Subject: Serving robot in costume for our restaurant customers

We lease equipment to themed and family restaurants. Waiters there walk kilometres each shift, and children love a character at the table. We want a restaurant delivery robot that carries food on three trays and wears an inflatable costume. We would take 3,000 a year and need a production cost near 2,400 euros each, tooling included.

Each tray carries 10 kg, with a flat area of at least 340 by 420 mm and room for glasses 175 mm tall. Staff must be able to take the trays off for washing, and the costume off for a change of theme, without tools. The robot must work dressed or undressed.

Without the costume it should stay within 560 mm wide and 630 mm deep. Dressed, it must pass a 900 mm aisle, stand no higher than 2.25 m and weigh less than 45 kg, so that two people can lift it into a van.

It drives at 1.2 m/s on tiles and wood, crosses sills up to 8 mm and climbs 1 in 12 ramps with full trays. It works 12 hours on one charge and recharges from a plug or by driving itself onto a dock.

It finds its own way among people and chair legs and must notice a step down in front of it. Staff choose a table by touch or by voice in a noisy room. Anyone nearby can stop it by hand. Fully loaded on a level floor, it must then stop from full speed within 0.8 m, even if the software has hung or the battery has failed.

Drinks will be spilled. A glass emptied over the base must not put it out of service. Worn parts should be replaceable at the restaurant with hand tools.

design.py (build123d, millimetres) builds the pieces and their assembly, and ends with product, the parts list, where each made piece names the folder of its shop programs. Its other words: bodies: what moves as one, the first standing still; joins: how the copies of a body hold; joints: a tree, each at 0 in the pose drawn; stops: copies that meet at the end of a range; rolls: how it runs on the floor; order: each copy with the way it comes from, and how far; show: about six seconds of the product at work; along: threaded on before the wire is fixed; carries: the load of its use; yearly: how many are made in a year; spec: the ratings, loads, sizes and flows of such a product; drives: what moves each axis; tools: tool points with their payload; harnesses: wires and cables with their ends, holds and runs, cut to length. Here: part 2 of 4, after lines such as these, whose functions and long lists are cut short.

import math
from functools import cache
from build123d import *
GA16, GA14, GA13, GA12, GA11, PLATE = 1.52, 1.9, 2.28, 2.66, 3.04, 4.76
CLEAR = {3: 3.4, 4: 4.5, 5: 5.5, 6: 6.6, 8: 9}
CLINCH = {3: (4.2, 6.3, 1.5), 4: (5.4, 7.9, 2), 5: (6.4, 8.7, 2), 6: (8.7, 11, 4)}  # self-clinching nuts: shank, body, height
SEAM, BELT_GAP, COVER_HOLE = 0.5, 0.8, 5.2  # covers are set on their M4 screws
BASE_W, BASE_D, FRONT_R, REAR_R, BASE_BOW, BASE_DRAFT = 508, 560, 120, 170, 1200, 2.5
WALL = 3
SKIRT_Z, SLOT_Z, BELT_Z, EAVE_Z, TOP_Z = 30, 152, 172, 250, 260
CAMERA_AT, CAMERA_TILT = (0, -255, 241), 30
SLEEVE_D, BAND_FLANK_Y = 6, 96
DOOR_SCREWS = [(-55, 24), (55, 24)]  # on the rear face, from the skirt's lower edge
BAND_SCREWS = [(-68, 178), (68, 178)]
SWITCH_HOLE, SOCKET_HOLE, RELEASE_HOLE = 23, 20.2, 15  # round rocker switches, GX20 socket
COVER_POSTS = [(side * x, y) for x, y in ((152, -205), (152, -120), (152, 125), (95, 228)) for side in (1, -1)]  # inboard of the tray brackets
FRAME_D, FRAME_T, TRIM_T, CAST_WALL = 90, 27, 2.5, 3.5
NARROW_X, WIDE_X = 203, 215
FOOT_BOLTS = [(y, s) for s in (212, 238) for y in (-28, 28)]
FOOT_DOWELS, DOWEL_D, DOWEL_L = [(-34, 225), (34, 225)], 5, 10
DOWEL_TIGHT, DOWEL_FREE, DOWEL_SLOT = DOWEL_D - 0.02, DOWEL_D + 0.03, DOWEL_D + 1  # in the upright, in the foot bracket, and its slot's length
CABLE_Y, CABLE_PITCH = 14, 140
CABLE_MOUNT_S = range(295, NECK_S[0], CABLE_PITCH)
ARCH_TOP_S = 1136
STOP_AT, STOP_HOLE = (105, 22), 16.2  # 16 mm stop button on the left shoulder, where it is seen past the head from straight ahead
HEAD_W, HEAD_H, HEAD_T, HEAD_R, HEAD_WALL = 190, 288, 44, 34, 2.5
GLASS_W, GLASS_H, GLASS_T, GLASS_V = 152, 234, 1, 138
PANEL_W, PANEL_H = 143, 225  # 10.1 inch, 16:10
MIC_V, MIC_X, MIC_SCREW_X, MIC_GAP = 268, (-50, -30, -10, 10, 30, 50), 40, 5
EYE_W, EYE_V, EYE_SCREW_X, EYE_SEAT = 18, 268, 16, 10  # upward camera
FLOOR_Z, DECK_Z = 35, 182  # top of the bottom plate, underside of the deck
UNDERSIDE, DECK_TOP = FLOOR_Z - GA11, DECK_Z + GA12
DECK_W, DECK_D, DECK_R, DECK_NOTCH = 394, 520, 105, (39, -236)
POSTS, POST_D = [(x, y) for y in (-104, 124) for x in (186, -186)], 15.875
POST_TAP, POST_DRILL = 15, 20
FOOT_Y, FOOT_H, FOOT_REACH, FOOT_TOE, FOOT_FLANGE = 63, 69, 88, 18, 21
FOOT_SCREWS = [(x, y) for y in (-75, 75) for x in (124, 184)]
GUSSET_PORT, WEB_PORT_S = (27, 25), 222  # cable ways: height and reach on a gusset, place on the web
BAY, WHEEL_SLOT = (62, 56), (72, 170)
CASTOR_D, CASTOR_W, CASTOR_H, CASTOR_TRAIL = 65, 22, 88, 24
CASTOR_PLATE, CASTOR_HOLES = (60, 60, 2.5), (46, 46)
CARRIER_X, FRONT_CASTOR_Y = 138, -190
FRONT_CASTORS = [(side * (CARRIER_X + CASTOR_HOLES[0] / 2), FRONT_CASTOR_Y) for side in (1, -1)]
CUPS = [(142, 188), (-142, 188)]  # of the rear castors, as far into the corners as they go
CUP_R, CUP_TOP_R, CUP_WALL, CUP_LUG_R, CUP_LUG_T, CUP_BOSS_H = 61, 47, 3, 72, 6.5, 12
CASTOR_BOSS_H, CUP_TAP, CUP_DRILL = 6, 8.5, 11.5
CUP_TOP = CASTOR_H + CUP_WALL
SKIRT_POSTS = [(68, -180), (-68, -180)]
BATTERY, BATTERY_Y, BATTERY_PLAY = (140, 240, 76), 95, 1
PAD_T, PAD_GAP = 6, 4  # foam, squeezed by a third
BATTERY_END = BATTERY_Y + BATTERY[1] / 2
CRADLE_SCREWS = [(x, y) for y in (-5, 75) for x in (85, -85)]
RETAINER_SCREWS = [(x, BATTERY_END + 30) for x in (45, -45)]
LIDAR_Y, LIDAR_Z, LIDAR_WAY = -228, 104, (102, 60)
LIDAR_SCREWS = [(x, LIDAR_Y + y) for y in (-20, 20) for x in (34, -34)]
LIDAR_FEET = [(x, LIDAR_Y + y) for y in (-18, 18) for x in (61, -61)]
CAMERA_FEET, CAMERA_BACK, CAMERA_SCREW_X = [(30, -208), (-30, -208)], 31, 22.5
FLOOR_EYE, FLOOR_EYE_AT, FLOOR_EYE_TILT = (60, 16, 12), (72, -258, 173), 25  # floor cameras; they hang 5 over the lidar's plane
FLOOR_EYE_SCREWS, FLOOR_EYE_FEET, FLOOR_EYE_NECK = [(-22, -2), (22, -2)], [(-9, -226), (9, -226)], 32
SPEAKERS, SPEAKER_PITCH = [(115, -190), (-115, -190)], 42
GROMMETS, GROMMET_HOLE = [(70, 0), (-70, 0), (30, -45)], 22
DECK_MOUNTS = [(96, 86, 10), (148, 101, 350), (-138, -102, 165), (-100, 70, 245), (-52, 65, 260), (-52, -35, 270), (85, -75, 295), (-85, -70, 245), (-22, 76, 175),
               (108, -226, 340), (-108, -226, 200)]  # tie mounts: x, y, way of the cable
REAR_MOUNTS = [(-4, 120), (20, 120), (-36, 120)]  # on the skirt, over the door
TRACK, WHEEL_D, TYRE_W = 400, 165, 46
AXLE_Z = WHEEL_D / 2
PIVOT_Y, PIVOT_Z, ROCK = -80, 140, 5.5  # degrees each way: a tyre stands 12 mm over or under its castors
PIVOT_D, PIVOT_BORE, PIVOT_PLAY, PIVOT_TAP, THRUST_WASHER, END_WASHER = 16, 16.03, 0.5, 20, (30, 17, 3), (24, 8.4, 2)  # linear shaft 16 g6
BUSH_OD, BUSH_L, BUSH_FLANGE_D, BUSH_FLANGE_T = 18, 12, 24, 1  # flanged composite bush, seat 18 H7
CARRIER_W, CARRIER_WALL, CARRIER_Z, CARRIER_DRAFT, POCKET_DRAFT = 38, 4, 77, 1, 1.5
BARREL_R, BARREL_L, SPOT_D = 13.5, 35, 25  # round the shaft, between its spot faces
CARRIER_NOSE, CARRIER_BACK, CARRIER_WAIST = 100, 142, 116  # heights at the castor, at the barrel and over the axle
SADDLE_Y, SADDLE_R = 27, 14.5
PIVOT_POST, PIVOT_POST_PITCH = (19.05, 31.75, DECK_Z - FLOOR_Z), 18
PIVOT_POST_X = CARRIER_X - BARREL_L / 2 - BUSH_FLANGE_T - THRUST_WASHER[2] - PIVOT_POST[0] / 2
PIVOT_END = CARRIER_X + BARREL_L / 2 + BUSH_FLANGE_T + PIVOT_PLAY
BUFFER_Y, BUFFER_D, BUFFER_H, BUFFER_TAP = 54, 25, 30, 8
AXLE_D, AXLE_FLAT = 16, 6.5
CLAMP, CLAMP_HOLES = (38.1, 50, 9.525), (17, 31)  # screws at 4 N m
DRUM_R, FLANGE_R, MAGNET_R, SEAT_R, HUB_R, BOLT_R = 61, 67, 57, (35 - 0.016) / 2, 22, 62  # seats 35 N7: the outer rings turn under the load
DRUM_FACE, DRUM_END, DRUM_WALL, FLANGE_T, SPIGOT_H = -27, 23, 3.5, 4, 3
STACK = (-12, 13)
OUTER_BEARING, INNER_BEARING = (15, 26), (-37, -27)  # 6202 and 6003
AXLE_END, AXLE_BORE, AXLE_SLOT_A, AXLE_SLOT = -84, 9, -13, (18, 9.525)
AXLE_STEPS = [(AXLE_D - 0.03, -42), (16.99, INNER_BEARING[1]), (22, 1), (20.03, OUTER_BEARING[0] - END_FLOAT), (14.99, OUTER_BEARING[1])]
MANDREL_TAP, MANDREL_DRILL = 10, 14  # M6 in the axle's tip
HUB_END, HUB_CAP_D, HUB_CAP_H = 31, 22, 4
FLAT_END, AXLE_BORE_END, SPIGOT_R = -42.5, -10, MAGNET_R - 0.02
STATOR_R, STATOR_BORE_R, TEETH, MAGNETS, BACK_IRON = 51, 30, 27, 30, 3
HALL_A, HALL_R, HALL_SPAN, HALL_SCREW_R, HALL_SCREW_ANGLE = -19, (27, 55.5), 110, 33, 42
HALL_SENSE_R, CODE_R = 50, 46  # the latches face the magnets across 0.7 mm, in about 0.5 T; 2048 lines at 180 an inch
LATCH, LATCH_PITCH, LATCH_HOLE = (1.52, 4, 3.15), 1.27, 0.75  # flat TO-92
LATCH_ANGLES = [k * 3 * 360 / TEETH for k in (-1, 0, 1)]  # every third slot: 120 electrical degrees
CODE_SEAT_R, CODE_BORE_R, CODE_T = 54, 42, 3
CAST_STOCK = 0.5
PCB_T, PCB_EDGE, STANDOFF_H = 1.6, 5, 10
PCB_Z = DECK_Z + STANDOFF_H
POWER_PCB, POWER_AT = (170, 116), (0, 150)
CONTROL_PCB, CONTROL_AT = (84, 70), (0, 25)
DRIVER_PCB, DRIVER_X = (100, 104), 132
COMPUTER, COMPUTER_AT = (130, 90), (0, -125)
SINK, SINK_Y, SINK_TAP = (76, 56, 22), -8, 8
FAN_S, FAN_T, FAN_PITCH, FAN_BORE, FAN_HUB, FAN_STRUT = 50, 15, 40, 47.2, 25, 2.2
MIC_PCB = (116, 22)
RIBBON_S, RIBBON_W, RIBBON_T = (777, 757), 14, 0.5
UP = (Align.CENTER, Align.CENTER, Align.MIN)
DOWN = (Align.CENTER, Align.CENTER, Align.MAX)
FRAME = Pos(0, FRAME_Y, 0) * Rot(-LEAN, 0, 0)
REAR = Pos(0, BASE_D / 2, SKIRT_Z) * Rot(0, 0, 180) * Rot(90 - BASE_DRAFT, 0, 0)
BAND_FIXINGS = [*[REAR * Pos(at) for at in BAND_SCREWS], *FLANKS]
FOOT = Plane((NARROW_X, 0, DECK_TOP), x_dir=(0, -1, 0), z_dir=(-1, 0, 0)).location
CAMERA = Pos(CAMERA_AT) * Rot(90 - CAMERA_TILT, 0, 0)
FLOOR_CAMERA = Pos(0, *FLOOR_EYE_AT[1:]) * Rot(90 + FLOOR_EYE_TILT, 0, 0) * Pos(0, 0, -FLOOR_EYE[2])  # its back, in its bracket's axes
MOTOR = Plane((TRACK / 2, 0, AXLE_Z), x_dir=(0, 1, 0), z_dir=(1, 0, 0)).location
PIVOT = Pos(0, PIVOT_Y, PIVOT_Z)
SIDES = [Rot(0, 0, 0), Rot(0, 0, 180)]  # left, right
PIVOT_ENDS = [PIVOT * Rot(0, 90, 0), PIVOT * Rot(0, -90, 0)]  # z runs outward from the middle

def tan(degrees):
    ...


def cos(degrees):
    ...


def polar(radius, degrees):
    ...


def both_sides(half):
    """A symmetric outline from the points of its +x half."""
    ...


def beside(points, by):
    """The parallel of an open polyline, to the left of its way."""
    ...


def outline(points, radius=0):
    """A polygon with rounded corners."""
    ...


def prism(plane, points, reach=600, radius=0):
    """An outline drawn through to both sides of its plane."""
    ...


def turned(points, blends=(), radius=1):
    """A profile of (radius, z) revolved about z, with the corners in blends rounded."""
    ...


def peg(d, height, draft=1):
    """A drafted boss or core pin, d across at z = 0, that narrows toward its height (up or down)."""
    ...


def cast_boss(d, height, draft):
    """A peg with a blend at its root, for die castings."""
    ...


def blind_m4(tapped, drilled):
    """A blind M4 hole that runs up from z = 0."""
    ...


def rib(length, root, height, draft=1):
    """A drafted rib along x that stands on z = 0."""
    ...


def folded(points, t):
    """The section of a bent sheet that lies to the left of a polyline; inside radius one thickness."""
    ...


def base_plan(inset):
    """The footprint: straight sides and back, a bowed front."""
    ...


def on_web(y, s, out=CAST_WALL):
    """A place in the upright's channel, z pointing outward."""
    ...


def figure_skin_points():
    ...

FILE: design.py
def ribbon(side, s, knot, tails):
    """A band wound round one upright and drawn taut round the figure's hips, with a knot and two loose ends."""
    points, triangles = figure_skin_points()
    half, middle = FRAME_D / 2 + 0.6, side * (WIDE_X + FRAME_T / 2)
    held = [(side * WIDE_X, half - 0.4), (side * (WIDE_X + 4), half - 0.4)]
    for a, b in ((points[t[k - 1]], points[t[k]]) for t in triangles for k in range(3)):
        for edge in (s - RIBBON_W / 2, s + RIBBON_W / 2):
            if a.Z < edge < b.Z:
                held.append(tuple(a + (b - a) * ((edge - a.Z) / (b.Z - a.Z)))[:2])
    taut = list(dict.fromkeys(max(held, key=lambda p: p[0] * cos(a) + p[1] * cos(a - 90)) for a in range(2, 360, 5)))
    loop = [taut[-1], *taut, taut[0]]
    with BuildPart() as band:
        with BuildSketch(Plane.XY.offset(s)):
            add(outline(beside(loop, -0.2 - RIBBON_T)[1:-1]))
            add(outline(beside(loop, -0.2)[1:-1]), mode=Mode.SUBTRACT)
            with Locations((middle, 0)):
                Rectangle(FRAME_T + 0.1 + 2 * RIBBON_T, 2 * half + 2 * RIBBON_T)
                Rectangle(FRAME_T + 0.1, 2 * half, mode=Mode.SUBTRACT)
        extrude(amount=RIBBON_W / 2, both=True)
        with Locations((*knot, s)):
            Sphere(6)
        with BuildSketch(Plane.XZ.offset(-knot[1])):
            for bight, end in tails:
                SlotArc(Edge.make_three_point_arc((knot[0], s), bight, end), 9)
        extrude(amount=RIBBON_T)
    return band.part


def make_right_ribbon():
    return ribbon(-1, RIBBON_S[0], (-WIDE_X - FRAME_T - 6.3, 30), [((-285, 781), (-325, 772)), ((-280, 736), (-266, 668))])


def make_left_ribbon():
    return ribbon(1, RIBBON_S[1], (WIDE_X + 8, -FRAME_D / 2 - 6.8), [((165, 742), (128, 695)), ((170, 705), (203, 635))])


# ---------------------------------------------------------------- chassis


def grid(x, y, at=(0, 0)):
    """The four corners of a hole pattern."""
    return [(at[0] + i * x / 2, at[1] + j * y / 2) for j in (-1, 1) for i in (-1, 1)]


def pcb_holes(size, at=(0, 0)):
    return grid(size[0] - 2 * PCB_EDGE, size[1] - 2 * PCB_EDGE, at)


def holes(*patterns):
    """Circles from pairs of places and diameter. Tapped holes are drawn at the major diameter."""
    with BuildSketch() as circles:
        for places, d in patterns:
            with Locations(*places):
                Circle(d / 2)
    return circles.sketch


CUP_LUGS = [polar(CUP_LUG_R, a) for a in range(0, 360, 120)]
CUP_PLACES = [Pos(place) * side for place, side in zip(CUPS, SIDES)]
CUP_SCREWS = [tuple((place * Pos(lug)).position)[:2] for place in CUP_PLACES for lug in CUP_LUGS]
PIVOT_POSTS = [(side * PIVOT_POST_X, PIVOT_Y) for side in (1, -1)]
POST_SCREWS = POSTS + [(x, y + k * PIVOT_POST_PITCH / 2) for x, y in PIVOT_POSTS for k in (-1, 1)]
BUFFERS = [(side * CARRIER_X, BUFFER_Y) for side in (1, -1)]
SPEAKER_SCREWS = [hole for at in SPEAKERS for hole in grid(SPEAKER_PITCH, SPEAKER_PITCH, at)]
FLOOR_CAMERA_FEET = [(side * FLOOR_EYE_AT[0] + x, y) for side in (1, -1) for x, y in FLOOR_EYE_FEET]
POWER_SCREWS = [*pcb_holes(POWER_PCB), *[(0, side * (POWER_PCB[1] / 2 - PCB_EDGE)) for side in (-1, 1)]]
STANDOFFS = [*[(POWER_AT[0] + x, POWER_AT[1] + y) for x, y in POWER_SCREWS], *pcb_holes(CONTROL_PCB, CONTROL_AT),
             *pcb_holes(DRIVER_PCB, (DRIVER_X, 0)), *pcb_holes(DRIVER_PCB, (-DRIVER_X, 0)), *pcb_holes(COMPUTER, COMPUTER_AT)]


def paired(places):
    """Places on the left side, then the same on the right."""
    return [*places, *[(-x, -y) for x, y in places]]


def make_bottom_plate():
    """Motors, castors and lidar go in from below. The front corners are open, for the castors that rock there."""
    (bay_w, bay_l), (slot_w, slot_l) = BAY, WHEEL_SLOT
    inner, outer = (TRACK - 2 - slot_w) / 2, (TRACK - 2 + slot_w) / 2
    opening = [(x, y) for y, x in both_sides([(bay_l / 2, CARRIER_X - bay_w / 2), (bay_l / 2, inner), (slot_l / 2, inner), (slot_l / 2, outer)])]
    corner, sway = 300, 10
    with BuildPart() as plate:
        with BuildSketch() as flat:
            add(base_plan(WALL + 2))
            with Locations(*[(x + math.copysign(corner / 2 - CUP_R, x), y + sway + CUP_R - corner / 2) for x, y in FRONT_CASTORS]):
                RectangleRounded(corner, corner, CUP_R, mode=Mode.SUBTRACT)
            fillet([v for v in flat.vertices() if v.Y < -250 or v.Y < 0 and abs(v.X) > outer], 6)
            with Locations(*SIDES):
                add(outline(opening, 6), mode=Mode.SUBTRACT)
            with Locations((0, LIDAR_Y)):
                RectangleRounded(*LIDAR_WAY, 3, mode=Mode.SUBTRACT)
            add(holes((CUPS, 2 * CUP_R), (POST_SCREWS + BUFFERS, CLEAR[6]), (CUP_SCREWS, CLEAR[5]), (CRADLE_SCREWS + SKIRT_POSTS, CLEAR[4]),
                      (RETAINER_SCREWS + LIDAR_FEET, CLINCH[4][0])), mode=Mode.SUBTRACT)
        extrude(amount=GA11)
    return plate.part


def make_deck():
    rise = [tuple((REAR * Pos(0, v, -WALL)).position)[1:] for v in ((DECK_Z - SKIRT_Z + WALL * cos(90 - BASE_DRAFT)) / cos(BASE_DRAFT), BAND_SCREWS[0][1] + 9)]
    tab = lambda edge, wall: folded([(edge / 2 - 2, DECK_Z), *[(y + (wall - BASE_D) / 2, z) for y, z in rise]], GA12)
    with BuildPart() as deck:
        with BuildSketch(Plane.XY.offset(DECK_Z)):
            RectangleRounded(DECK_W, DECK_D, DECK_R)
            with Locations((0, DECK_D / 2)):  # way for the rear leads
                RectangleRounded(90, 84, 10, mode=Mode.SUBTRACT)
            with Locations(*[(side * (DECK_NOTCH[0] + 80), DECK_NOTCH[1] - 20) for side in (1, -1)]):  # ways for the floor cameras
                RectangleRounded(160, 40, 3, mode=Mode.SUBTRACT)
            for at, (length, width) in ((POWER_AT, POWER_PCB), (COMPUTER_AT, COMPUTER)):  # air to the warm boards
                with Locations(at):
                    RectangleRounded(length - 30, width - 24, 10, mode=Mode.SUBTRACT)
            add(holes((POST_SCREWS + BUFFERS, CLEAR[6]), (COVER_POSTS, CLEAR[4]), (GROMMETS, GROMMET_HOLE), (SPEAKERS, 46),
                      (STANDOFFS + SPEAKER_SCREWS, CLINCH[3][0]), (CAMERA_FEET + FLOOR_CAMERA_FEET, CLINCH[4][0]), (paired(FOOT_SCREWS), CLINCH[6][0])), mode=Mode.SUBTRACT)
        extrude(amount=GA12)
        for x, _ in BAND_SCREWS:  # tabs for the pale band, at the back and on both flanks
            extrude(Plane.YZ.offset(x) * tab(DECK_D, BASE_D), 12, both=True)
        for side in SIDES:
            extrude(Pos(0, BAND_FLANK_Y) * side * (Plane.XZ * tab(DECK_W, BASE_W)), 12, both=True)
        with Locations(*BAND_FIXINGS):
            Cylinder(CLINCH[4][0] / 2, 20, mode=Mode.SUBTRACT)
    return deck.part


def on_foot(side, y, s):
    """A place on the upright's inner face, in its foot bracket's axes."""
    return (SIDES[side < 0] * FOOT).inverse() * FRAME * SIDES[side < 0] * on_web(y, s, 0)


def bent_foot(side):
    """Takes an upright on its web; two gussets lead a sideways push into the deck. x along the web, y up, z inward."""
    bend = 2 * GA12
    with BuildPart() as bracket:
        extrude(Plane.XZ.offset(-bend) * folded([(-FOOT_Y, FOOT_REACH), (-FOOT_Y, 0), (FOOT_Y, 0), (FOOT_Y, FOOT_REACH)], GA12), FOOT_H - bend, dir=(0, 1, 0))
        add(prism(Plane.YZ, [(0, -1), (FOOT_H, -1), (FOOT_H, 15), (FOOT_TOE, FOOT_REACH), (0, FOOT_REACH)]), mode=Mode.INTERSECT)
        flange = extrude(Plane.XY.offset(8) * folded([(FOOT_Y - GA12, 2 * bend), (FOOT_Y - GA12, 0), (FOOT_Y + FOOT_FLANGE, 0)], GA12), FOOT_REACH - 8, dir=(0, 0, 1))
        mirror(flange, about=Plane.YZ)
        with Locations(*[on_foot(side, y, s) for y, s in FOOT_BOLTS]):
            Cylinder(CLINCH[6][0] / 2, 10, mode=Mode.SUBTRACT)
        with Locations(on_foot(side, 0, WEB_PORT_S), Pos(-side * FOOT_Y, *GUSSET_PORT) * Rot(0, 90, 0)):
            Cylinder(GROMMET_HOLE / 2, 10, mode=Mode.SUBTRACT)
        with Locations(*[FOOT.inverse() * Pos(x, y, DECK_TOP) for x, y in FOOT_SCREWS]):
            Cylinder(7.2 / 2, 10, mode=Mode.SUBTRACT)  # room to set the frame's width
    return bracket.part


def foot_bracket(side):
    """One dowel places the upright by a reamed hole; the other sets its lean by a slot that points at the first. Both are cut after bending, from the flanges."""
    hole, slot = (on_foot(side, y, s) for y, s in FOOT_DOWELS)
    with BuildPart() as bracket:
        add(bent_foot(side))
        with Locations(hole):
            Cylinder(DOWEL_FREE / 2, 10, mode=Mode.SUBTRACT)
        with BuildSketch(Plane(slot)):
            SlotOverall(DOWEL_SLOT, DOWEL_FREE)
        extrude(amount=5, both=True, mode=Mode.SUBTRACT)
    return bracket.part


def make_left_foot_bracket():
    return foot_bracket(1)


def make_right_foot_bracket():
    return foot_bracket(-1)


POST_HOLE = [(0, POST_DRILL + 1.5), (2.5, POST_DRILL), (2.5, POST_TAP), (3, POST_TAP), (3, 0)]  # M6


def make_post():
    length = DECK_Z - FLOOR_Z
    half = [*POST_HOLE, (POST_D / 2 - 0.5, 0), (POST_D / 2, 0.5)]
    return turned([*half, *[(r, length - z) for r, z in reversed(half)]])


def cup_room(grow):
    slope = (CUP_R - CUP_TOP_R) / (CASTOR_H - FLOOR_Z)
    with BuildPart() as room:
        add(turned([(0, FLOOR_Z - 5), (CUP_R + grow + 5 * slope, FLOOR_Z - 5), (CUP_TOP_R + grow * (1 - slope), CASTOR_H + grow), (0, CASTOR_H + grow)]))
        fillet(room.edges().filter_by(GeomType.CIRCLE).group_by(Axis.Z)[-1], 3 + grow)
    return room.part


def cup_casting():
    with BuildPart() as cup:
        add(cup_room(CUP_WALL))
        split(bisect_by=Plane.XY.offset(FLOOR_Z), keep=Keep.TOP)
        with BuildSketch(Plane.XY.offset(FLOOR_Z)):
            with PolarLocations(CUP_LUG_R - 10, 3):
                SlotCenterToCenter(20, 15)
        extrude(amount=CUP_LUG_T, taper=3)
        with Locations((-CUP_R - 1, 0, FLOOR_Z)):  # pad for the gate
            add(rib(8, 22, 4))
        with Locations((0, 0, CUP_TOP)):
            add(cast_boss(10.5, CUP_BOSS_H, 2))
        with Locations(*[(x, y, CUP_TOP) for x, y in grid(*CASTOR_HOLES)]):
            add(cast_boss(13, CASTOR_BOSS_H, 3))
        add(cup_room(0), mode=Mode.SUBTRACT)
        for places, z, d, depth in (([(0, 0)], CUP_TOP + CUP_BOSS_H, 3, 9), (grid(*CASTOR_HOLES), CUP_TOP + CASTOR_BOSS_H, 4.6, CASTOR_BOSS_H + 1), (CUP_LUGS, FLOOR_Z + CUP_LUG_T, 3.8, CUP_LUG_T - 2)):
            with Locations(*[(x, y, z) for x, y in places]):  # cored for the tap drills
                add(peg(d, -depth, 2), mode=Mode.SUBTRACT)
    return cup.part


def make_castor_cup():
    """Tapped for the castor, so that this is changed from below."""
    with BuildPart() as cup:
        add(cup_casting())
        extrude(holes((grid(*CASTOR_HOLES), 6), (CUP_LUGS, 5)), 2 * CUP_TOP, mode=Mode.SUBTRACT)
        with Locations(Pos(0, 0, CUP_TOP + CUP_BOSS_H) * Rot(180, 0, 0)):
            add(blind_m4(CUP_TAP, CUP_DRILL), mode=Mode.SUBTRACT)
    return cup.part


def hat(inside, height, feet, t):
    """The section of a top hat that stands on z = 0."""
    return folded([(-feet, 0), (-inside / 2, 0), (-inside / 2, height), (inside / 2, height), (inside / 2, 0), (feet, 0)], t)


def make_battery_cradle():
    width, length, height = BATTERY
    front, roof = BATTERY_END - length - PAD_GAP, height + BATTERY_PLAY
    with BuildPart() as cradle:
        extrude(Plane.XZ.offset(-front - 4) * hat(width + 2 * BATTERY_PLAY, roof, 94, GA16), 116, dir=(0, 1, 0))
        extrude(Plane.YZ * folded([(front, 45), (front, roof), (front + 6, roof)], GA16), 40, both=True)
        extrude(holes((CRADLE_SCREWS, CLINCH[4][0])), roof, mode=Mode.SUBTRACT)
    return cradle.part


def make_battery_pad():
    with BuildPart() as pad:
        with BuildSketch():
            RectangleRounded(72, 24, 3)
        extrude(amount=PAD_T)
    return pad.part


def make_battery_stop():
    """Holds the battery in its cradle, and the door by its rear flange."""
    door = [tuple((REAR * Pos(0, v, -WALL)).position)[1:] for v in ((FLOOR_Z - SKIRT_Z + WALL * cos(90 - BASE_DRAFT)) / cos(BASE_DRAFT), DOOR_SCREWS[0][1] + 9)]
    with BuildPart() as stop:
        extrude(Plane.YZ * folded([(BATTERY_END, FLOOR_Z + 28), (BATTERY_END, FLOOR_Z), *door], GA14), 65, both=True)
        with Locations(*[Pos(x, y, FLOOR_Z) for x, y in RETAINER_SCREWS]):
            Cylinder(COVER_HOLE / 2, 14, mode=Mode.SUBTRACT)
        with Locations(*[REAR * Pos(at) for at in DOOR_SCREWS]):
            Cylinder(CLINCH[4][0] / 2, 14, mode=Mode.SUBTRACT)
    return stop.part


def make_lidar_bracket():
    with BuildPart() as bracket:
        extrude(Plane.XZ.offset(-LIDAR_Y) * hat(92, LIDAR_Z - UNDERSIDE, 69, GA14), 28, both=True)
        extrude(holes((LIDAR_FEET, COVER_HOLE), (LIDAR_SCREWS, CLINCH[3][0])), 100, mode=Mode.SUBTRACT)
    return bracket.part


def make_camera_bracket():
    _, y, z = (CAMERA * Pos(0, 9, -CAMERA_BACK)).position
    with BuildPart() as bracket:
        extrude(Plane.YZ * folded([(y, z), (y - (z - DECK_TOP) * tan(CAMERA_TILT), DECK_TOP), (CAMERA_FEET[0][1] + 8, DECK_TOP)], GA16), 38, both=True)
        with Locations(*[(x, y, DECK_TOP) for x, y in CAMERA_FEET]):
            Cylinder(CLEAR[4] / 2, 6, mode=Mode.SUBTRACT)
        with Locations(*[CAMERA * Pos(x, 0, -CAMERA_BACK) for x in (-CAMERA_SCREW_X, CAMERA_SCREW_X)]):
            Cylinder(CLEAR[3] / 2, 6, mode=Mode.SUBTRACT)
    return bracket.part


def make_floor_camera_bracket():
    """Hangs a camera behind the slot's upper edge, from where it sees the floor from 0.1 m ahead of the skirt."""
    _, y, z = (FLOOR_CAMERA * Pos(0, -7, -GA16)).position
    half, neck = FLOOR_EYE[0] / 2 - 2, FLOOR_EYE_NECK / 2
    with BuildPart() as bracket:
        extrude(Plane.YZ * folded([(y, z), (y - (DECK_TOP - z) * tan(FLOOR_EYE_TILT), DECK_TOP), (FLOOR_EYE_FEET[0][1] + 7, DECK_TOP)], GA16), neck, both=True)
        with BuildSketch(Plane(FLOOR_CAMERA)):
            with Locations((0, FLOOR_EYE_SCREWS[0][1])):
                RectangleRounded(2 * half, 10, 2)
            add(holes((FLOOR_EYE_SCREWS, CLEAR[3])), mode=Mode.SUBTRACT)
        extrude(amount=-GA16)
        with Locations(*[(x, y, DECK_TOP) for x, y in FLOOR_EYE_FEET]):
            Cylinder(CLEAR[4] / 2, 6, mode=Mode.SUBTRACT)
    return bracket.part


# ---------------------------------------------------------------- suspension


def tube(outside, bore, z0, z1):
    return turned([(bore / 2, z0), (outside / 2, z0), (outside / 2, z1), (bore / 2, z1)])


def make_pivot_post():
    """Stands between floor and deck, under the toe of a foot bracket. A set screw holds the cross shaft."""
    width, depth, height = PIVOT_POST
    z = PIVOT_Z - FLOOR_Z
    with BuildPart() as post:
        Box(*PIVOT_POST, align=UP)
        with Locations(*[Pos(side * width / 2, 0, z) * Rot(0, side * 90, 0) for side in (1, -1)]):
            CounterSinkHole(PIVOT_BORE / 2, PIVOT_BORE / 2 + 0.5, counter_sink_angle=90)
        with Locations(Pos(0, -depth / 2, z) * Rot(90, 0, 0)):
            Hole(6 / 2, depth / 2)  # M6
        with Locations(Pos(0, 0, 0), Pos(0, 0, height) * Rot(180, 0, 0)):
            with GridLocations(0, PIVOT_POST_PITCH, 1, 2):
                add(turned([*POST_HOLE, (0, 0)]), mode=Mode.SUBTRACT)
    return post.part


def rocked(y, z, degrees):
    """Where a place on the carrier goes as it rocks."""
    return tuple((PIVOT * Rot(degrees, 0, 0) * Pos(0, y - PIVOT_Y, z - PIVOT_Z)).position)[1:]


PAD_FRONT, PAD_REAR, TAIL_Y = FRONT_CASTOR_Y - CASTOR_PLATE[1] / 2 - 2, FRONT_CASTOR_Y + CASTOR_PLATE[1] / 2 + 2, BUFFER_Y + 18
PAD_HOLES = [(k * CASTOR_HOLES[0], FRONT_CASTOR_Y + j * CASTOR_HOLES[1] / 2) for j in (-1, 1) for k in (-1, 0, 1)]  # the castor takes the middle and the outer pair
CARRIER_THREADS = [(places, z, CARRIER_WALL + CASTOR_BOSS_H) for places, z in ((grid(*CLAMP_HOLES), CARRIER_Z), (PAD_HOLES, CASTOR_H))]  # M6: places, face, length
AXLE_SEAT = Pos(0, 0, AXLE_Z) * Rot(0, 90, 0)
# The carrier's edges from the side. Its tail meets each buffer squarely
TAIL_LOW, TAIL_HIGH = ([rocked(y, z, angle) for y in (BUFFER_Y - BUFFER_D / 2, BUFFER_Y + BUFFER_D)] for z, angle in ((FLOOR_Z + BUFFER_H, ROCK), (DECK_Z - BUFFER_H, -ROCK)))
LOWER_EDGE = [(-300, CASTOR_H), (PAD_REAR, CASTOR_H), (PAD_REAR + 20, CARRIER_Z), (TAIL_LOW[0][0], CARRIER_Z), TAIL_LOW[1]]
UPPER_EDGE = [(PAD_FRONT, CARRIER_NOSE), (PIVOT_Y - 20, CARRIER_BACK), (PIVOT_Y + 20, CARRIER_BACK), (-12, CARRIER_WAIST), (12, CARRIER_WAIST), *TAIL_HIGH]


def drafted(width, y0, y1, z, radius, draft):
    """A block that rises from z past the carrier's top. With a negative draft it is a pocket, and has a blended floor."""
    with BuildPart() as block:
        with BuildSketch(Plane.XY.offset(z)):
            with Locations((0, (y0 + y1) / 2)):
                RectangleRounded(width, y1 - y0, radius)
        extrude(amount=CARRIER_BACK + 2 - z, taper=draft)
        if draft < 0:
            fillet(block.edges().group_by(Axis.Z)[0], 1.5)
    return block.part


def carrier_hollows(grow=0):
    """What is cored from below: arm and tail, and the axle's seat."""
    width, rib_y, z = CARRIER_W - 2 * (CARRIER_WALL - 0.5 - grow), SADDLE_Y + CARRIER_WALL - grow, CARRIER_Z - 1
    crown, radius = AXLE_Z + AXLE_D / 2 - 0.7 + grow, AXLE_D / 2 + 0.3 + grow
    with BuildPart() as hollows:
        add([drafted(width, y0, y1, z, 3, POCKET_DRAFT) for y0, y1 in ((PAD_REAR + 2 * CARRIER_WALL - grow, -rib_y), (rib_y, TAIL_Y - CARRIER_WALL + grow))])
        add(prism(Plane.YZ, [*beside(UPPER_EDGE, grow - CARRIER_WALL), (100, 0), (-300, 0)], radius=3), mode=Mode.INTERSECT)
        fillet([e for e in hollows.edges() if min(v.Z for v in e.vertices()) > z + 1 and abs(e.center().X) > 1], 1)
        with Locations(PIVOT_ENDS[0]):
            Cylinder(BARREL_R - grow, 2 * CARRIER_W, mode=Mode.SUBTRACT)
        with BuildSketch(Plane.YZ):
            with Locations((0, crown - radius)):
                Circle(radius)
                y, rise = polar(radius, 4)
                add(outline(both_sides([(y, rise), (y + 8 * tan(4), rise - 8)])))
        extrude(amount=CARRIER_W / 2 + 1, both=True)
    return hollows.part


def carrier_pins(grow=0):
    """Cored for the tap drills, from below."""
    return [Pos(x, y, z) * peg(4.6 + 2 * grow, length - 2 + grow, 2) for places, z, length in CARRIER_THREADS for x, y in places]


def barrel_cores(reach=CARRIER_W / 2):
    return [place * peg(BUSH_OD - 2.2, reach, -2) for place in PIVOT_ENDS]

def carrier_casting():
    """Symmetric, so that one die serves both sides."""
    side_view = prism(Plane.YZ, [*LOWER_EDGE, *reversed(UPPER_EDGE)])
    pad_top, pocket = CASTOR_H + CARRIER_WALL, CARRIER_W - 2 * CARRIER_WALL - 2
    with BuildPart() as casting:
        add(drafted(CARRIER_W, PAD_FRONT + 2, TAIL_Y, CARRIER_Z, 4, CARRIER_DRAFT))
        add(side_view, mode=Mode.INTERSECT)
        with BuildPart():  # barrel
            with Locations(PIVOT_ENDS[0]):
                Cylinder(BARREL_R, CARRIER_W)
            add(prism(Plane.XZ, both_sides([(CARRIER_W / 2, CARRIER_Z), (CARRIER_W / 2 - 100 * tan(CARRIER_DRAFT), CARRIER_Z + 100)])), mode=Mode.INTERSECT)
        with BuildSketch(Plane.XY.offset(CASTOR_H)):  # castor's pad
            with Locations((0, FRONT_CASTOR_Y)):
                RectangleRounded(2 * CASTOR_HOLES[0] + 18, PAD_REAR - PAD_FRONT, 9)
        extrude(amount=CARRIER_WALL, taper=3)
        fillet([e for e in casting.edges() if abs(e.center().Z - pad_top) < 0.01 and abs(e.center().X) < CARRIER_W / 2 and PAD_FRONT + 1 < e.center().Y < PAD_REAR], 1.2)
        with Locations((0, PAD_FRONT, CASTOR_H)):  # pad for the gate
            add(rib(50, 2, 3))
        with BuildPart():  # gussets out to its bosses
            with Locations(*[(x, y, CASTOR_H) for x, y in PAD_HOLES if x == 0]):
                add(rib(2 * CASTOR_HOLES[0], CARRIER_WALL + 1, 25, 2))
            add(prism(Plane.XZ, both_sides([(CASTOR_HOLES[0], CASTOR_H), (CASTOR_HOLES[0], pad_top + 2), (pocket / 2, pad_top + 18)])), mode=Mode.INTERSECT)
            add(side_view, mode=Mode.INTERSECT)
        add(drafted(pocket, PAD_FRONT - 10, PAD_REAR + CARRIER_WALL, pad_top, 3, -2), mode=Mode.SUBTRACT)
        with BuildPart(mode=Mode.SUBTRACT):  # pocket over the saddle
            add(drafted(pocket, -SADDLE_Y, SADDLE_Y, CARRIER_Z + CARRIER_WALL, 2, -POCKET_DRAFT))
            with Locations(Pos(0, 0, CARRIER_Z + CARRIER_WALL - 1) * Rot(0, 90, 0)):
                Cylinder(SADDLE_R, CARRIER_W, mode=Mode.SUBTRACT)
        with Locations(*[(x, y, z + CARRIER_WALL) for places, z, _ in CARRIER_THREADS for x, y in places]):
            add(cast_boss(13, CASTOR_BOSS_H, 3))
        add([carrier_hollows(), *carrier_pins(), *barrel_cores()], mode=Mode.SUBTRACT)
    return casting.part


def make_carrier():
    """The axle's seat is open below, so that a motor drops out after four screws."""
    face, r = BARREL_L / 2, BUSH_OD / 2
    with BuildPart() as carrier:
        add(carrier_casting())
        with Locations(*PIVOT_ENDS):
            add(turned([(0, 0), (r, 0), (r, face - 1), (r + 1, face), (SPOT_D / 2, face), (SPOT_D / 2, face + 5), (0, face + 5)]), mode=Mode.SUBTRACT)
        with Locations(AXLE_SEAT):
            Cylinder(AXLE_D / 2, 2 * CARRIER_W, mode=Mode.SUBTRACT)
        extrude(holes((PAD_HOLES + grid(*CLAMP_HOLES), 6)), CARRIER_NOSE + 2, mode=Mode.SUBTRACT)  # M6
    return carrier.part


def make_axle_clamp():
    with BuildPart() as clamp:
        Box(*CLAMP, align=UP)
        with GridLocations(*CLAMP_HOLES, 2, 2):
            Hole(CLEAR[6] / 2)
    return clamp.part


# ---------------------------------------------------------------- hub motor


def axle_profile():
    """Each seat has a lead-in on the side from which its part goes on."""
    points, start = [(AXLE_D / 2 - 0.5, AXLE_END)], AXLE_END
    for d, end in AXLE_STEPS:
        r = d / 2
        points += [(r, start + 0.5 if end <= INNER_BEARING[1] else start)]
        points += [(r, end - 0.4), (r - 0.4, end)] if start > 0 else [(r, end)]
        start = end
    return points


def make_axle():
    """A 15 mm mandrel, screwed into the tip, leads the drum by its bearing while the magnets come over the stator."""
    bore, floor, tip = AXLE_BORE / 2, AXLE_BORE_END, OUTER_BEARING[1]
    tapped = [(3, tip), (3, tip - MANDREL_TAP), (2.5, tip - MANDREL_TAP), (2.5, tip - MANDREL_DRILL), (0, tip - MANDREL_DRILL - 0.9)]
    with BuildPart() as axle:
        add(turned([(0, floor + 1.6), (bore, floor), (bore, AXLE_END + 0.5), (bore + 0.5, AXLE_END), *axle_profile(), *tapped]))
        with Locations((0, -AXLE_FLAT - 5, FLAT_END)):
            Box(20, 10, 60, align=DOWN, mode=Mode.SUBTRACT)
        with BuildSketch(Plane.YZ):
            with Locations((0, AXLE_SLOT_A)):
                SlotOverall(*AXLE_SLOT, rotation=90)
        extrude(amount=15, both=True, mode=Mode.SUBTRACT)
    return axle.part


def drum_outside():
    """Barrel, flange and hub. Six ribs take the cover's screws and key the tyre."""
    back, end = DRUM_FACE + FLANGE_T, DRUM_END + DRUM_WALL
    with BuildPart() as body:
        add(turned([(0, DRUM_FACE - CAST_STOCK), (FLANGE_R, DRUM_FACE - CAST_STOCK), (FLANGE_R - 0.2, back), (DRUM_R, back), (DRUM_R - 0.9, end - 2), (DRUM_R - 3, end),
                    (HUB_R + 2, end), (HUB_R - 2, HUB_END), (0, HUB_END)], [(HUB_R + 2, end)], 2))
        with Locations((0, 0, back)):
            with PolarLocations(BOLT_R, 6):
                add(peg(9, 14, 2))
    return body.part


def drum_room(grow=0):
    """The inside as cast."""
    mouth, seat, eye, (hub, floor) = MAGNET_R - CAST_STOCK, SEAT_R - CAST_STOCK, HUB_CAP_D / 2 - CAST_STOCK, OUTER_BEARING
    wall = [(mouth, DRUM_FACE - 2), (mouth - 1.3, DRUM_END - 2), (mouth - 3.3, DRUM_END), (HUB_R + 1.5, DRUM_END), (HUB_R, DRUM_END - 1.5), (HUB_R - 0.4, hub), (seat, hub),
            (seat - 0.5, floor - CAST_STOCK), (14.5, floor - CAST_STOCK), (14, floor + 1.5), (eye, floor + 1.5), (eye - 0.2, HUB_END + 1), (0, HUB_END + 1)]
    return turned([(0, DRUM_FACE - 2), *beside(wall, -grow)])


def drum_casting():
    with BuildPart() as casting:
        add(drum_outside())
        add(drum_room(), mode=Mode.SUBTRACT)
    return casting.part


COVER_SCREWS, COVER_TAP, COVER_DRILL = [polar(BOLT_R, 60 * k) for k in range(6)], 10, 13


def make_drum():
    hub, floor = OUTER_BEARING
    with BuildPart() as drum:
        add(drum_casting())
        split(bisect_by=Plane.XY.offset(DRUM_FACE), keep=Keep.TOP)
        add(turned([(0, DRUM_FACE), (MAGNET_R + 0.5, DRUM_FACE), (MAGNET_R, DRUM_FACE + 0.5), (MAGNET_R, STACK[1]), (SEAT_R + 2.5, STACK[1]), (SEAT_R, hub + 0.5), (SEAT_R, floor), (0, floor)]), mode=Mode.SUBTRACT)
        Hole(HUB_CAP_D / 2)  # way for the mandrel
        with Locations(*[(x, y, DRUM_FACE) for x, y in COVER_SCREWS]):  # M4
            add(blind_m4(COVER_TAP, COVER_DRILL), mode=Mode.SUBTRACT)
    return drum.part


CODE_SEAT_ROOT = (CODE_SEAT_R - CAST_STOCK - 0.2, DRUM_FACE + CAST_STOCK)


def side_cover_inside():
    """The cover's inner face as cast, from the rim to the axle."""
    land, seat, floor, spigot = DRUM_FACE + CAST_STOCK, SEAT_R - CAST_STOCK, INNER_BEARING[0], DRUM_FACE + SPIGOT_H
    return [(FLANGE_R, land), (MAGNET_R + 0.8, land), (MAGNET_R + CAST_STOCK, spigot), (CODE_SEAT_R - CAST_STOCK, spigot), CODE_SEAT_ROOT, (seat, land),
            (seat - 0.5, floor + CAST_STOCK), (14, floor + CAST_STOCK), (13.5, floor - 1), (9.6, floor - 1), (9.4, floor - 3.5)]


def side_cover_casting():
    back = DRUM_FACE - FLANGE_T
    return turned([*side_cover_inside(), (HUB_R - 2, INNER_BEARING[0] - 3.5), (HUB_R + 1, back), (FLANGE_R - 0.3, back)], [(HUB_R + 1, back), CODE_SEAT_ROOT])


def make_side_cover():
    """The seats of code ring and bearing are bored in one set-up."""
    spigot, r = DRUM_FACE + SPIGOT_H, SPIGOT_R
    with BuildPart() as cover:
        add(side_cover_casting())
        add(turned([(80, DRUM_FACE), (r, DRUM_FACE), (r, spigot - 0.5), (r - 1, spigot + 0.5), (80, spigot + 0.5)]), mode=Mode.SUBTRACT)
        add(turned([(0, INNER_BEARING[0]), (SEAT_R, INNER_BEARING[0]), (SEAT_R, DRUM_FACE - 0.5), (SEAT_R + 0.5, DRUM_FACE),
                    (CODE_SEAT_R, DRUM_FACE), (CODE_SEAT_R, spigot - 0.5), (CODE_SEAT_R + 1, spigot + 0.5), (0, spigot + 0.5)]), mode=Mode.SUBTRACT)
        extrude(holes((COVER_SCREWS, CLEAR[4])), -50, mode=Mode.SUBTRACT)
    return cover.part


def make_tyre():
    """Vulcanised onto the drum before its bearing and magnets go in."""
    r, half = WHEEL_D / 2, TYRE_W / 2
    with BuildPart() as tyre:
        add(tube(WHEEL_D, 2 * MAGNET_R, -half, half))
        fillet(tyre.edges().filter_by(GeomType.CIRCLE).group_by(SortBy.RADIUS)[-1], 8)
        add(drum_outside(), mode=Mode.SUBTRACT)
        for side in (-1, 1):  # staggered tread
            with Locations((0, 0, side * half)):
                with PolarLocations(r, 24, 3.75 * (2 + side)):
                    Box(5, 3, 2 * half - 8, mode=Mode.SUBTRACT)
    return tyre.part


LATCHES = [Rot(0, 0, angle) * Pos(HALL_SENSE_R, 0, STACK[0]) for angle in LATCH_ANGLES]


def make_stator_core():
    """A laminated 27-tooth stator on its spider, with two pillars for the sensor board and three notches for its latches."""
    with BuildPart() as core:
        with BuildSketch(Plane.XY.offset(STACK[0])):
            Circle(STATOR_BORE_R + 5)
            with PolarLocations(41, TEETH, 180):
                Rectangle(16, 4)
            with PolarLocations(STATOR_R - 1.5, TEETH, 180):
                Rectangle(2.5, 9.6)
            Circle(STATOR_BORE_R, mode=Mode.SUBTRACT)
        extrude(amount=STACK[1] - STACK[0])
        with Locations(*LATCHES):
            Box(*[size + 0.2 for size in LATCH], align=UP, mode=Mode.SUBTRACT)
        add(turned([(10, AXLE_STEPS[2][1]), (14, AXLE_STEPS[2][1]), (14, 9), (STATOR_BORE_R + 1, 9), (STATOR_BORE_R + 1, STACK[1]), (10, STACK[1])]))
        with PolarLocations(22, 6):
            Cylinder(5, 40, mode=Mode.SUBTRACT)
        with Locations(*[(*at, HALL_A) for at in HALL_SCREWS]):
            Cylinder(2.4, STACK[0] - HALL_A, align=UP)
            Cylinder(2.5 / 2, 7, align=UP, mode=Mode.SUBTRACT)
    return core.part


def make_stator_winding():
    with BuildPart() as winding:
        with Locations((0, 0, sum(STACK) / 2)):
            with PolarLocations(42, TEETH, 180):
                Box(11.5, 8, 33)
                Box(12, 4, STACK[1] - STACK[0], mode=Mode.SUBTRACT)
        add(tube(78, 74, STACK[1] + 1, STACK[1] + 3))  # the links between the coils
    return winding.part


def make_magnet_ring():
    with BuildPart() as ring:
        with BuildSketch(Plane.XY.offset(STACK[0])):
            Circle(MAGNET_R - 0.03)
            Circle(MAGNET_R - BACK_IRON, mode=Mode.SUBTRACT)
            with PolarLocations(STATOR_R + 2.3, MAGNETS):
                Rectangle(3.6, 10)
        extrude(amount=STACK[1] - STACK[0])
    return ring.part


def make_code_ring():
    with BuildPart() as ring:
        add(tube(2 * CODE_SEAT_R - 0.06, 2 * CODE_BORE_R, DRUM_FACE, DRUM_FACE + CODE_T))
        chamfer(ring.edges().group_by(Axis.Z)[0].sort_by(SortBy.RADIUS)[-1], 0.5)
    return ring.part


# ---------------------------------------------------------------- circuit boards

HALL_SCREWS = [polar(HALL_SCREW_R, a) for a in (-HALL_SCREW_ANGLE, HALL_SCREW_ANGLE)]
MIC_SCREWS = [(-MIC_SCREW_X, 0), (MIC_SCREW_X, 0)]


def pcb(size, screws=None, d=3.2):
    with BuildPart() as board:
        with BuildSketch():
            RectangleRounded(*size, 3)
            add(holes((screws or pcb_holes(size), d)), mode=Mode.SUBTRACT)
        extrude(amount=PCB_T)
    return board.part


def make_power_board():
    return pcb(POWER_PCB, POWER_SCREWS)


def make_control_board():
    return pcb(CONTROL_PCB)


def make_driver_board():
    return pcb(DRIVER_PCB)


def make_mic_board():
    with BuildPart() as board:
        add(pcb(MIC_PCB, MIC_SCREWS, 2.4))
        with Locations(*[(x, 0) for x in MIC_X]):  # sound ports
            Hole(0.5 / 2)
    return board.part


def make_hall_board():
    with BuildPart() as board:
        with BuildSketch() as arc:
            Circle(HALL_R[1])
            Circle(HALL_R[0], mode=Mode.SUBTRACT)
            add(outline([(0, 0), polar(120, -HALL_SPAN / 2), polar(120, HALL_SPAN / 2)]), mode=Mode.INTERSECT)
            fillet([v for v in arc.vertices() if abs(v.Y) > 1], 2)
            legs = [tuple((latch * Pos(0, k * LATCH_PITCH)).position)[:2] for latch in LATCHES for k in (-1, 0, 1)]
            add(holes((HALL_SCREWS, 2.7), (legs, LATCH_HOLE)), mode=Mode.SUBTRACT)
        extrude(amount=PCB_T)
    return board.part


# ---------------------------------------------------------------- bought parts


@cache
def screw(kind, d, length):
    """ISO 4762 cap, ISO 7380 button, ISO 7045 pan or thread-forming pan screw."""
    head, high = {"cap": (1.5 * d + 1, d), "button": (1.9 * d if d < 6 else 1.75 * d, 0.55 * d), "pan": (1.88 * d, 0.8 * d), "tapping": (1.9 * d, 0.83 * d)}[kind]
    point = (0.1 * d, 0.8 * d) if kind == "tapping" else (0.4 * d, 0.1 * d)
    crown = {"cap": [(1, 0.9), (0.9, 1)], "button": [(1, 0.15), (0.85, 0.55), (0.5, 1)]}.get(kind, [(1, 0.55), (0.62, 1)])
    with BuildPart() as part:
        add(turned([(0, -length), (point[0], -length), (d / 2, point[1] - length), (d / 2, 0), (head / 2, 0), *[(r * head / 2, z * high) for r, z in crown], (0, high)]))
        with BuildSketch(Plane.XY.offset(high)):
            if kind in ("cap", "button"):
                RegularPolygon((d - 1 if kind == "cap" else {4: 2.5, 5: 3, 6: 4, 8: 5}[d]) / 2, 6, major_radius=False)
            else:
                Rectangle(0.9 * d, 0.2 * d)
                Rectangle(0.2 * d, 0.9 * d)
        extrude(amount=-0.55 * high, mode=Mode.SUBTRACT)
    return part.part


def hexagon(across, bore, height):
    with BuildPart() as part:
        with BuildSketch():
            RegularPolygon(across / 2, 6, major_radius=False)
            Circle(bore / 2, mode=Mode.SUBTRACT)
        extrude(amount=height)
    return part.part


def washer(outside, bore, t):
    return tube(outside, bore, 0, t)


def clinch_nut(d):
    shank, body, height = CLINCH[d]
    return turned([(d / 2, -0.9), (shank / 2, -0.9), (shank / 2, 0), (body / 2, 0), (body / 2, height), (d / 2, height)])


def pin(d, length, edge):
    with BuildPart() as part:
        Cylinder(d / 2, length, align=UP)
        chamfer(part.edges().filter_by(GeomType.CIRCLE), edge)
    return part.part


def make_set_screw():
    with BuildPart() as part:
        add(turned([(0, -8), (2.4, -8), (3, -7.4), (3, 0), (0, 0)]))
        with BuildSketch():
            RegularPolygon(3 / 2, 6, major_radius=False)
        extrude(amount=-3.1, mode=Mode.SUBTRACT)
    return part.part


@cache
def make_tray_screw():
    with BuildPart() as part:
        add(turned([(0, -8), (1.6, -8), (2, -7.6), (2, 0), (4, 0), (4, 6), (7.6, 6), (8, 6.4), (8, 9.1), (7.6, 9.5), (0, 9.5)]))
        with PolarLocations(8, 46):  # knurl
            Box(0.6, 0.6, 10, rotation=(0, 0, 45), align=UP, mode=Mode.SUBTRACT)
    return part.part


def make_pivot_shaft():
    r = (PIVOT_D - 0.012) / 2
    half = [(r, PIVOT_END - 1), (r - 1, PIVOT_END), (4, PIVOT_END), (4, PIVOT_END - PIVOT_TAP), (0, PIVOT_END - PIVOT_TAP)]  # M8
    return turned([*half, *[(x, -z) for x, z in reversed(half)]])


def make_bush():
    """Its flange lies on z = 0."""
    bore, r, end = (PIVOT_D + 0.03) / 2, (BUSH_OD + 0.04) / 2, BUSH_FLANGE_T - BUSH_L
    return turned([(bore, end), (r - 0.3, end), (r, end + 0.6), (r, 0), (BUSH_FLANGE_D / 2, 0), (BUSH_FLANGE_D / 2, BUSH_FLANGE_T), (bore, BUSH_FLANGE_T)], [(bore, BUSH_FLANGE_T)])


def make_buffer():
    r = BUFFER_D / 2
    return turned([(0, BUFFER_TAP), (3, BUFFER_TAP), (3, 0), (r, 0), (r, BUFFER_H), (0, BUFFER_H)], [(r, BUFFER_H)])  # M6


def make_hall_latch():
    with BuildPart() as latch:
        Box(*LATCH, align=UP)
        with GridLocations(0, LATCH_PITCH, 1, 3):
            Box(0.4, 0.45, STACK[0] - HALL_A + PCB_T + 1, align=DOWN)
    return latch.part


CASTOR_AXLE = Pos(0, CASTOR_TRAIL, CASTOR_D / 2 - CASTOR_H) * Rot(0, 90, 0)


def make_castor_plate():
    length, width, t = CASTOR_PLATE
    with BuildPart() as plate:
        with BuildSketch():
            RectangleRounded(length, width, 6)
            add(holes((grid(*CASTOR_HOLES), 6.4)), mode=Mode.SUBTRACT)
        extrude(amount=-t)
        add(turned([(0, -t), (16, -t), (20, -6.4), (4.5, -6.4), (4.5, -13.2), (7, -13.2), (5, -15.2), (0, -15.2)]))  # upper race and king pin
    return plate.part


def make_castor_fork():
    crown, axle = -10.5, CASTOR_D / 2 - CASTOR_H
    with BuildPart() as fork:
        extrude(Plane.XZ * folded([(-14, -80), (-14, crown - 2.5), (14, crown - 2.5), (14, -80)], 2.5), 60, both=True)
        add(prism(Plane.YZ, [(-21, 0), (-21, crown - 9), (CASTOR_TRAIL - 4, axle - 10), (CASTOR_TRAIL + 13, axle - 6), (21, crown - 4), (21, 0)], radius=5), mode=Mode.INTERSECT)
        add(turned([(0, crown), (21.5, crown), (20, crown + 4), (0, crown + 4)]))  # lower race
        Cylinder(4.6, 40, mode=Mode.SUBTRACT)
        with Locations(CASTOR_AXLE):
            add(turned([(0, -17.5), (5.5, -17.5), (5.5, -16), (3, -16), (3, 16), (5.5, 16), (5.5, 17.5), (0, 17.5)]))
    return fork.part


def make_castor_wheel():
    r, half = CASTOR_D / 2, CASTOR_W / 2
    side = [(3.1, 13.8), (8, 13.8), (8, 5), (21, 5), (23, half), (r, half)]
    with BuildPart() as wheel:
        add(turned([*side, *[(a, -b) for a, b in reversed(side)]]))
        fillet(wheel.edges().filter_by(GeomType.CIRCLE).group_by(SortBy.RADIUS)[-1], 4)
    return wheel.part


BATTERY_SOCKET, BATTERY_DATA = ((x, BATTERY_END + 2, FLOOR_Z + 58) for x in (20, 48))


def make_battery():
    with BuildPart() as battery:
        with Locations((0, BATTERY_Y, FLOOR_Z)):
            Box(*BATTERY, align=UP)
        fillet(battery.edges(), 4)
        with Locations(Pos(BATTERY_SOCKET) * Rot(90, 0, 0)):  # XT60 socket
            Box(22, 12, 3, align=UP)
        with Locations(Pos(BATTERY_DATA) * Rot(90, 0, 0)):  # JST XH socket of the BMS
            Box(13, 9, 3, align=UP)
        with Locations((-25, BATTERY_END, FLOOR_Z + 48)):  # finger grip
            Box(50, 24, 16, mode=Mode.SUBTRACT)
    return battery.part


def make_lidar():
    with BuildPart() as lidar:
        with BuildSketch():
            RectangleRounded(78, 56, 5)
            add(holes(([(x, y - LIDAR_Y) for x, y in LIDAR_SCREWS], CLEAR[3])), mode=Mode.SUBTRACT)
        extrude(amount=3)
        with BuildSketch():
            RectangleRounded(58, 56, 8)
        extrude(amount=42)
        add(turned([(0, 42), (27, 42), (27, 48), (25, 70), (23, 72), (0, 72)]))
    return lidar.part


def make_depth_camera():
    with BuildPart() as camera:
        with BuildSketch():
            SlotOverall(90, 25)
        extrude(amount=25)
        extrude(holes(([(-CAMERA_SCREW_X, 0), (CAMERA_SCREW_X, 0)], 3)), 7, mode=Mode.SUBTRACT)
        with Locations((-25, 0, 25), (0, 0, 25), (25, 0, 25)):
            Cylinder(4.5, 2, mode=Mode.SUBTRACT)
    return camera.part


def make_floor_camera():
    width, height, depth = FLOOR_EYE
    with BuildPart() as camera:
        with BuildSketch():
            RectangleRounded(width, height, 3)
        extrude(amount=depth)
        extrude(holes((FLOOR_EYE_SCREWS, 3)), 6, mode=Mode.SUBTRACT)
        with Locations((-8, 0, depth), (8, 0, depth)):  # lens and emitter
            Cylinder(4, 1, mode=Mode.SUBTRACT)
    return camera.part


COMPUTER_HEADERS = {"power": (-45, 38, 8), "link": (-10, 38, 14), "lidar": (30, 38, 10), "fan": (-52, -8, 6)}  # x, y, length
COMPUTER_USB_Y, COMPUTER_USB_X = (-20, 18), 47  # on the side edges, on the front edge
FAN_SCREWS = grid(FAN_PITCH, FAN_PITCH, (0, SINK_Y))


def make_computer():
    length, width, height = SINK
    with BuildPart() as computer:
        add(pcb(COMPUTER))
        with Locations((0, SINK_Y, PCB_T)):  # heat sink, with four posts for the fan
            Box(length, width, 6, align=UP)
            with GridLocations(8, 0, 10, 1):
                Box(2, width, height, align=UP)
        with Locations(*[(x, y, PCB_T + height) for x, y in FAN_SCREWS]):
            Cylinder(4, height, align=DOWN)
            Hole(4 / 2, SINK_TAP)  # M4
        for x, y, length in COMPUTER_HEADERS.values():
            with Locations((x, y, PCB_T)):
                Box(length, 6, 7, align=UP)
        with Locations((COMPUTER[0] / 2 - 7, COMPUTER_USB_Y[0], PCB_T)):
            Box(16, 15, 8, align=UP)
        with Locations((3 - COMPUTER[0] / 2, COMPUTER_USB_Y[1], PCB_T)):
            Box(8, 9, 4, align=UP)
        with Locations(*[(x, 3 - COMPUTER[1] / 2, PCB_T) for x in (-COMPUTER_USB_X, COMPUTER_USB_X)]):
            Box(9, 8, 4, align=UP)
    return computer.part


def make_fan_frame():
    """It blows toward -z; the leads leave along the strut at -x."""
    with BuildPart() as frame:
        with BuildSketch():
            RectangleRounded(FAN_S, FAN_S, 4)
            add(holes(([(0, 0)], FAN_BORE), (grid(FAN_PITCH, FAN_PITCH), 4.3)), mode=Mode.SUBTRACT)
        extrude(amount=FAN_T)
        with BuildSketch():
            Circle(FAN_HUB / 2)
            with PolarLocations((FAN_BORE + FAN_HUB) / 4, 3, 180):
                Rectangle((FAN_BORE - FAN_HUB) / 2 + 1, 3.8)
        extrude(amount=FAN_STRUT)
        Cylinder(4, FAN_T - 4, align=UP)  # bearing tube
    return frame.part


def make_fan_rotor():
    low, high = FAN_STRUT + 0.4, FAN_T - 0.5
    with BuildPart() as rotor:
        add(turned([(4.1, low), (FAN_HUB / 2, low), (FAN_HUB / 2, high), (0, high), (0, FAN_T - 3.9), (4.1, FAN_T - 3.9)], [(FAN_HUB / 2, high)]))
        with Locations((0, 0, (low + high) / 2)):
            with PolarLocations((FAN_BORE + FAN_HUB) / 4 - 1.5, 7):  # flat blades
                Box((FAN_BORE - FAN_HUB) / 2, 12, 0.9, rotation=(45, 0, 0))
    return rotor.part


def make_speaker():
    """It lies on its face, magnet up."""
    with BuildPart() as speaker:
        with BuildSketch():
            RectangleRounded(52, 52, 6)
            add(holes((grid(SPEAKER_PITCH, SPEAKER_PITCH), CLEAR[3])), mode=Mode.SUBTRACT)
        extrude(amount=2)
        add(turned([(0, 2), (23.5, 2), (14, 18), (20, 18), (20, 32), (0, 32)]))
        add(turned([(0, 0), (22, 0), (7, 10), (0, 7)]), mode=Mode.SUBTRACT)
        with Locations((0, 21, 11)):  # terminal board
            Box(18, 10, 2)
    return speaker.part


def make_touchscreen():
    with BuildPart() as screen:
        with BuildSketch():
            RectangleRounded(GLASS_W, GLASS_H, 6)
        extrude(amount=-GLASS_T)
        Box(PANEL_W, PANEL_H, 7, align=DOWN)
        with Locations((0, 10, -7)):  # its controller, with the sockets in the upper and lower edges
            Box(110, 70, 12, align=DOWN)
    return screen.part


def make_upward_camera():
    lens = EYE_W - EYE_SEAT
    with BuildPart() as camera:
        with BuildSketch():
            RectangleRounded(2 * EYE_SCREW_X + 8, 14, 3)
            add(holes(([(-EYE_SCREW_X, 0), (EYE_SCREW_X, 0)], 3.2)), mode=Mode.SUBTRACT)
        extrude(amount=2.5)
        Box(22, 14, 2 * lens, align=UP)
        with Locations(Pos(0, 0, lens) * Rot(-90, 0, 0)):
            Cylinder(7, 16.5, align=UP)
    return camera.part


def make_stop_body():
    return turned([(0, -9.5), (8, -9.5), (8, 0), (10, 0), (10, 5), (6.7, 5), (6.7, 0.2), (0, 0.2)])


def make_stop_head():
    with BuildPart() as head:
        add(turned([(0, 4.2), (6.6, 4.2), (6.6, 13), (15, 13), (15, 27), (0, 27)]))
        fillet(head.edges().filter_by(GeomType.CIRCLE).group_by(Axis.Z)[-1], 7)
    return head.part


STOP_TABS = grid(8.8, 13.3)


def make_stop_contacts():
    with BuildPart() as contacts:
        with BuildSketch(Plane.XY.offset(-9.5)):
            RectangleRounded(18, 18, 2)
        extrude(amount=-18.5)
        with Locations(*[(x, y, -28) for x, y in STOP_TABS]):
            Box(2.8, 0.5, 6, align=DOWN)
    return contacts.part


def rocker_switch(hole, depth, tab):
    r = hole / 2 - 0.1
    with BuildPart() as switch:
        add(turned([(0, -depth), (r, -depth), (r, 0), (r + 1.6, 0), (r + 0.6, 2.2), (0, 2.2)]))
        add(prism(Plane.XZ, both_sides([(r - 1, 2 - depth), (r + 0.5, -WALL - 0.6), (r + 0.5, -WALL)]), 2))  # sprung wings
        with Locations(Pos(0, 0, 2) * Rot(10, 0, 0)):  # rocker, set to drive
            Cylinder(r - 1.9, 4.5)
        with Locations((0, -4, -depth), (0, 4, -depth)):
            Box(tab, 0.8, 8, align=DOWN)
    return switch.part


def make_main_switch():
    return rocker_switch(SWITCH_HOLE, 17, 6.3)


def make_release_switch():
    return rocker_switch(RELEASE_HOLE, 12, 4.8)


SOCKET_PINS = [polar(5.5, a) for a in (210, 330, 90)]  # plus, minus, and the pilot that the charger's plug bridges to minus


def make_charge_socket():
    with BuildPart() as socket:
        add(turned([(0, -8.5), (10, -8.5), (10, -2.5), (12, -2.5), (12, 0), (10, 0), (10, 13), (8.5, 13), (8.5, 1), (0, 1)]))
        with Locations(*[(x, y, -13.5) for x, y in SOCKET_PINS]):
            Cylinder(1.25, 23, align=UP)
    return socket.part


def make_cable_bush():
    r, bore = AXLE_BORE / 2, 6 / 2
    return turned([(bore, AXLE_END - 2), (r + 2, AXLE_END - 2), (r + 2, AXLE_END), (r, AXLE_END), (r, AXLE_END + 6), (r - 0.8, AXLE_END + 8), (bore, AXLE_END + 8)])


def make_grommet():
    r = GROMMET_HOLE / 2
    return turned([(r - 2, -1.5), (r + 2, -1.5), (r + 2, 0), (r, 0), (r, GA12), (r + 2, GA12), (r + 2, GA12 + 1.5), (r - 2, GA12 + 1.5)])


def make_tie_mount():
    """The cable runs along x."""
    with BuildPart() as mount:
        Box(13, 13, 1.2, align=UP)
        Box(9, 4, 4, align=UP)
        with Locations((0, 0, 1.2)):
            Box(5, 4, 1.6, align=UP, mode=Mode.SUBTRACT)
    return mount.part


# ---------------------------------------------------------------- assembly

MOTORS = [side * MOTOR for side in SIDES]
CARRIERS = [Pos(side * CARRIER_X, 0) for side in (1, -1)]
UPRIGHTS = [FRAME * side for side in SIDES]
FLOOR_BRACKETS = [Pos(side * FLOOR_EYE_AT[0], 0) for side in (1, -1)]
FAN = Pos(*COMPUTER_AT, PCB_Z + PCB_T) * Pos(0, SINK_Y, SINK[2])
STOP = FRAME * Pos(*STOP_AT, ARCH_TOP_S)
FLIP = Rot(180, 0, 0)
MIC_SEAT = HEAD_T - HEAD_WALL - MIC_GAP
CLAMP_Z = AXLE_Z - AXLE_FLAT - CLAMP[2]
FOOT_PORTS = [port for turn, upright, side in zip(SIDES, UPRIGHTS, (1, -1))
              for port in (upright * on_web(0, WEB_PORT_S, -GA12), turn * FOOT * Pos(-side * FOOT_Y, *GUSSET_PORT) * Rot(0, side * 90, 0))]
TIE_MOUNTS = [*[Pos(x, y, DECK_TOP) * Rot(0, 0, turn) for x, y, turn in DECK_MOUNTS],
              *[place * on_web(y, s) * Rot(0, 0, 90) for place, y in zip(UPRIGHTS, (CABLE_Y, -CABLE_Y)) for s in CABLE_MOUNT_S],
              *[REAR * Pos(x, v, -WALL) * FLIP * Rot(0, 0, 90) for x, v in REAR_MOUNTS]]


def at(places, z, part, turn=Rot(0, 0, 0), frame=Location()):
    """Copies of a part at a pattern of places."""
    return [frame * Pos(x, y, z) * turn * part for x, y in places]


def each(places, part):
    return [place * part for place in places]


if __name__ == "__main__":
    assembly = Compound(children=[
        Pos(0, 0, UNDERSIDE) * make_bottom_plate(),  # Bottom plate-1
        *at(LIDAR_FEET, FLOOR_Z, clinch_nut(4)),  # Lidar bracket nut
        *at(RETAINER_SCREWS, UNDERSIDE, clinch_nut(4), FLIP),  # Battery stop nut
        *each(CUP_PLACES, make_castor_cup()),  # Castor cup
        *at(CUP_SCREWS, UNDERSIDE, screw("button", 5, 10), FLIP),  # Cup screw
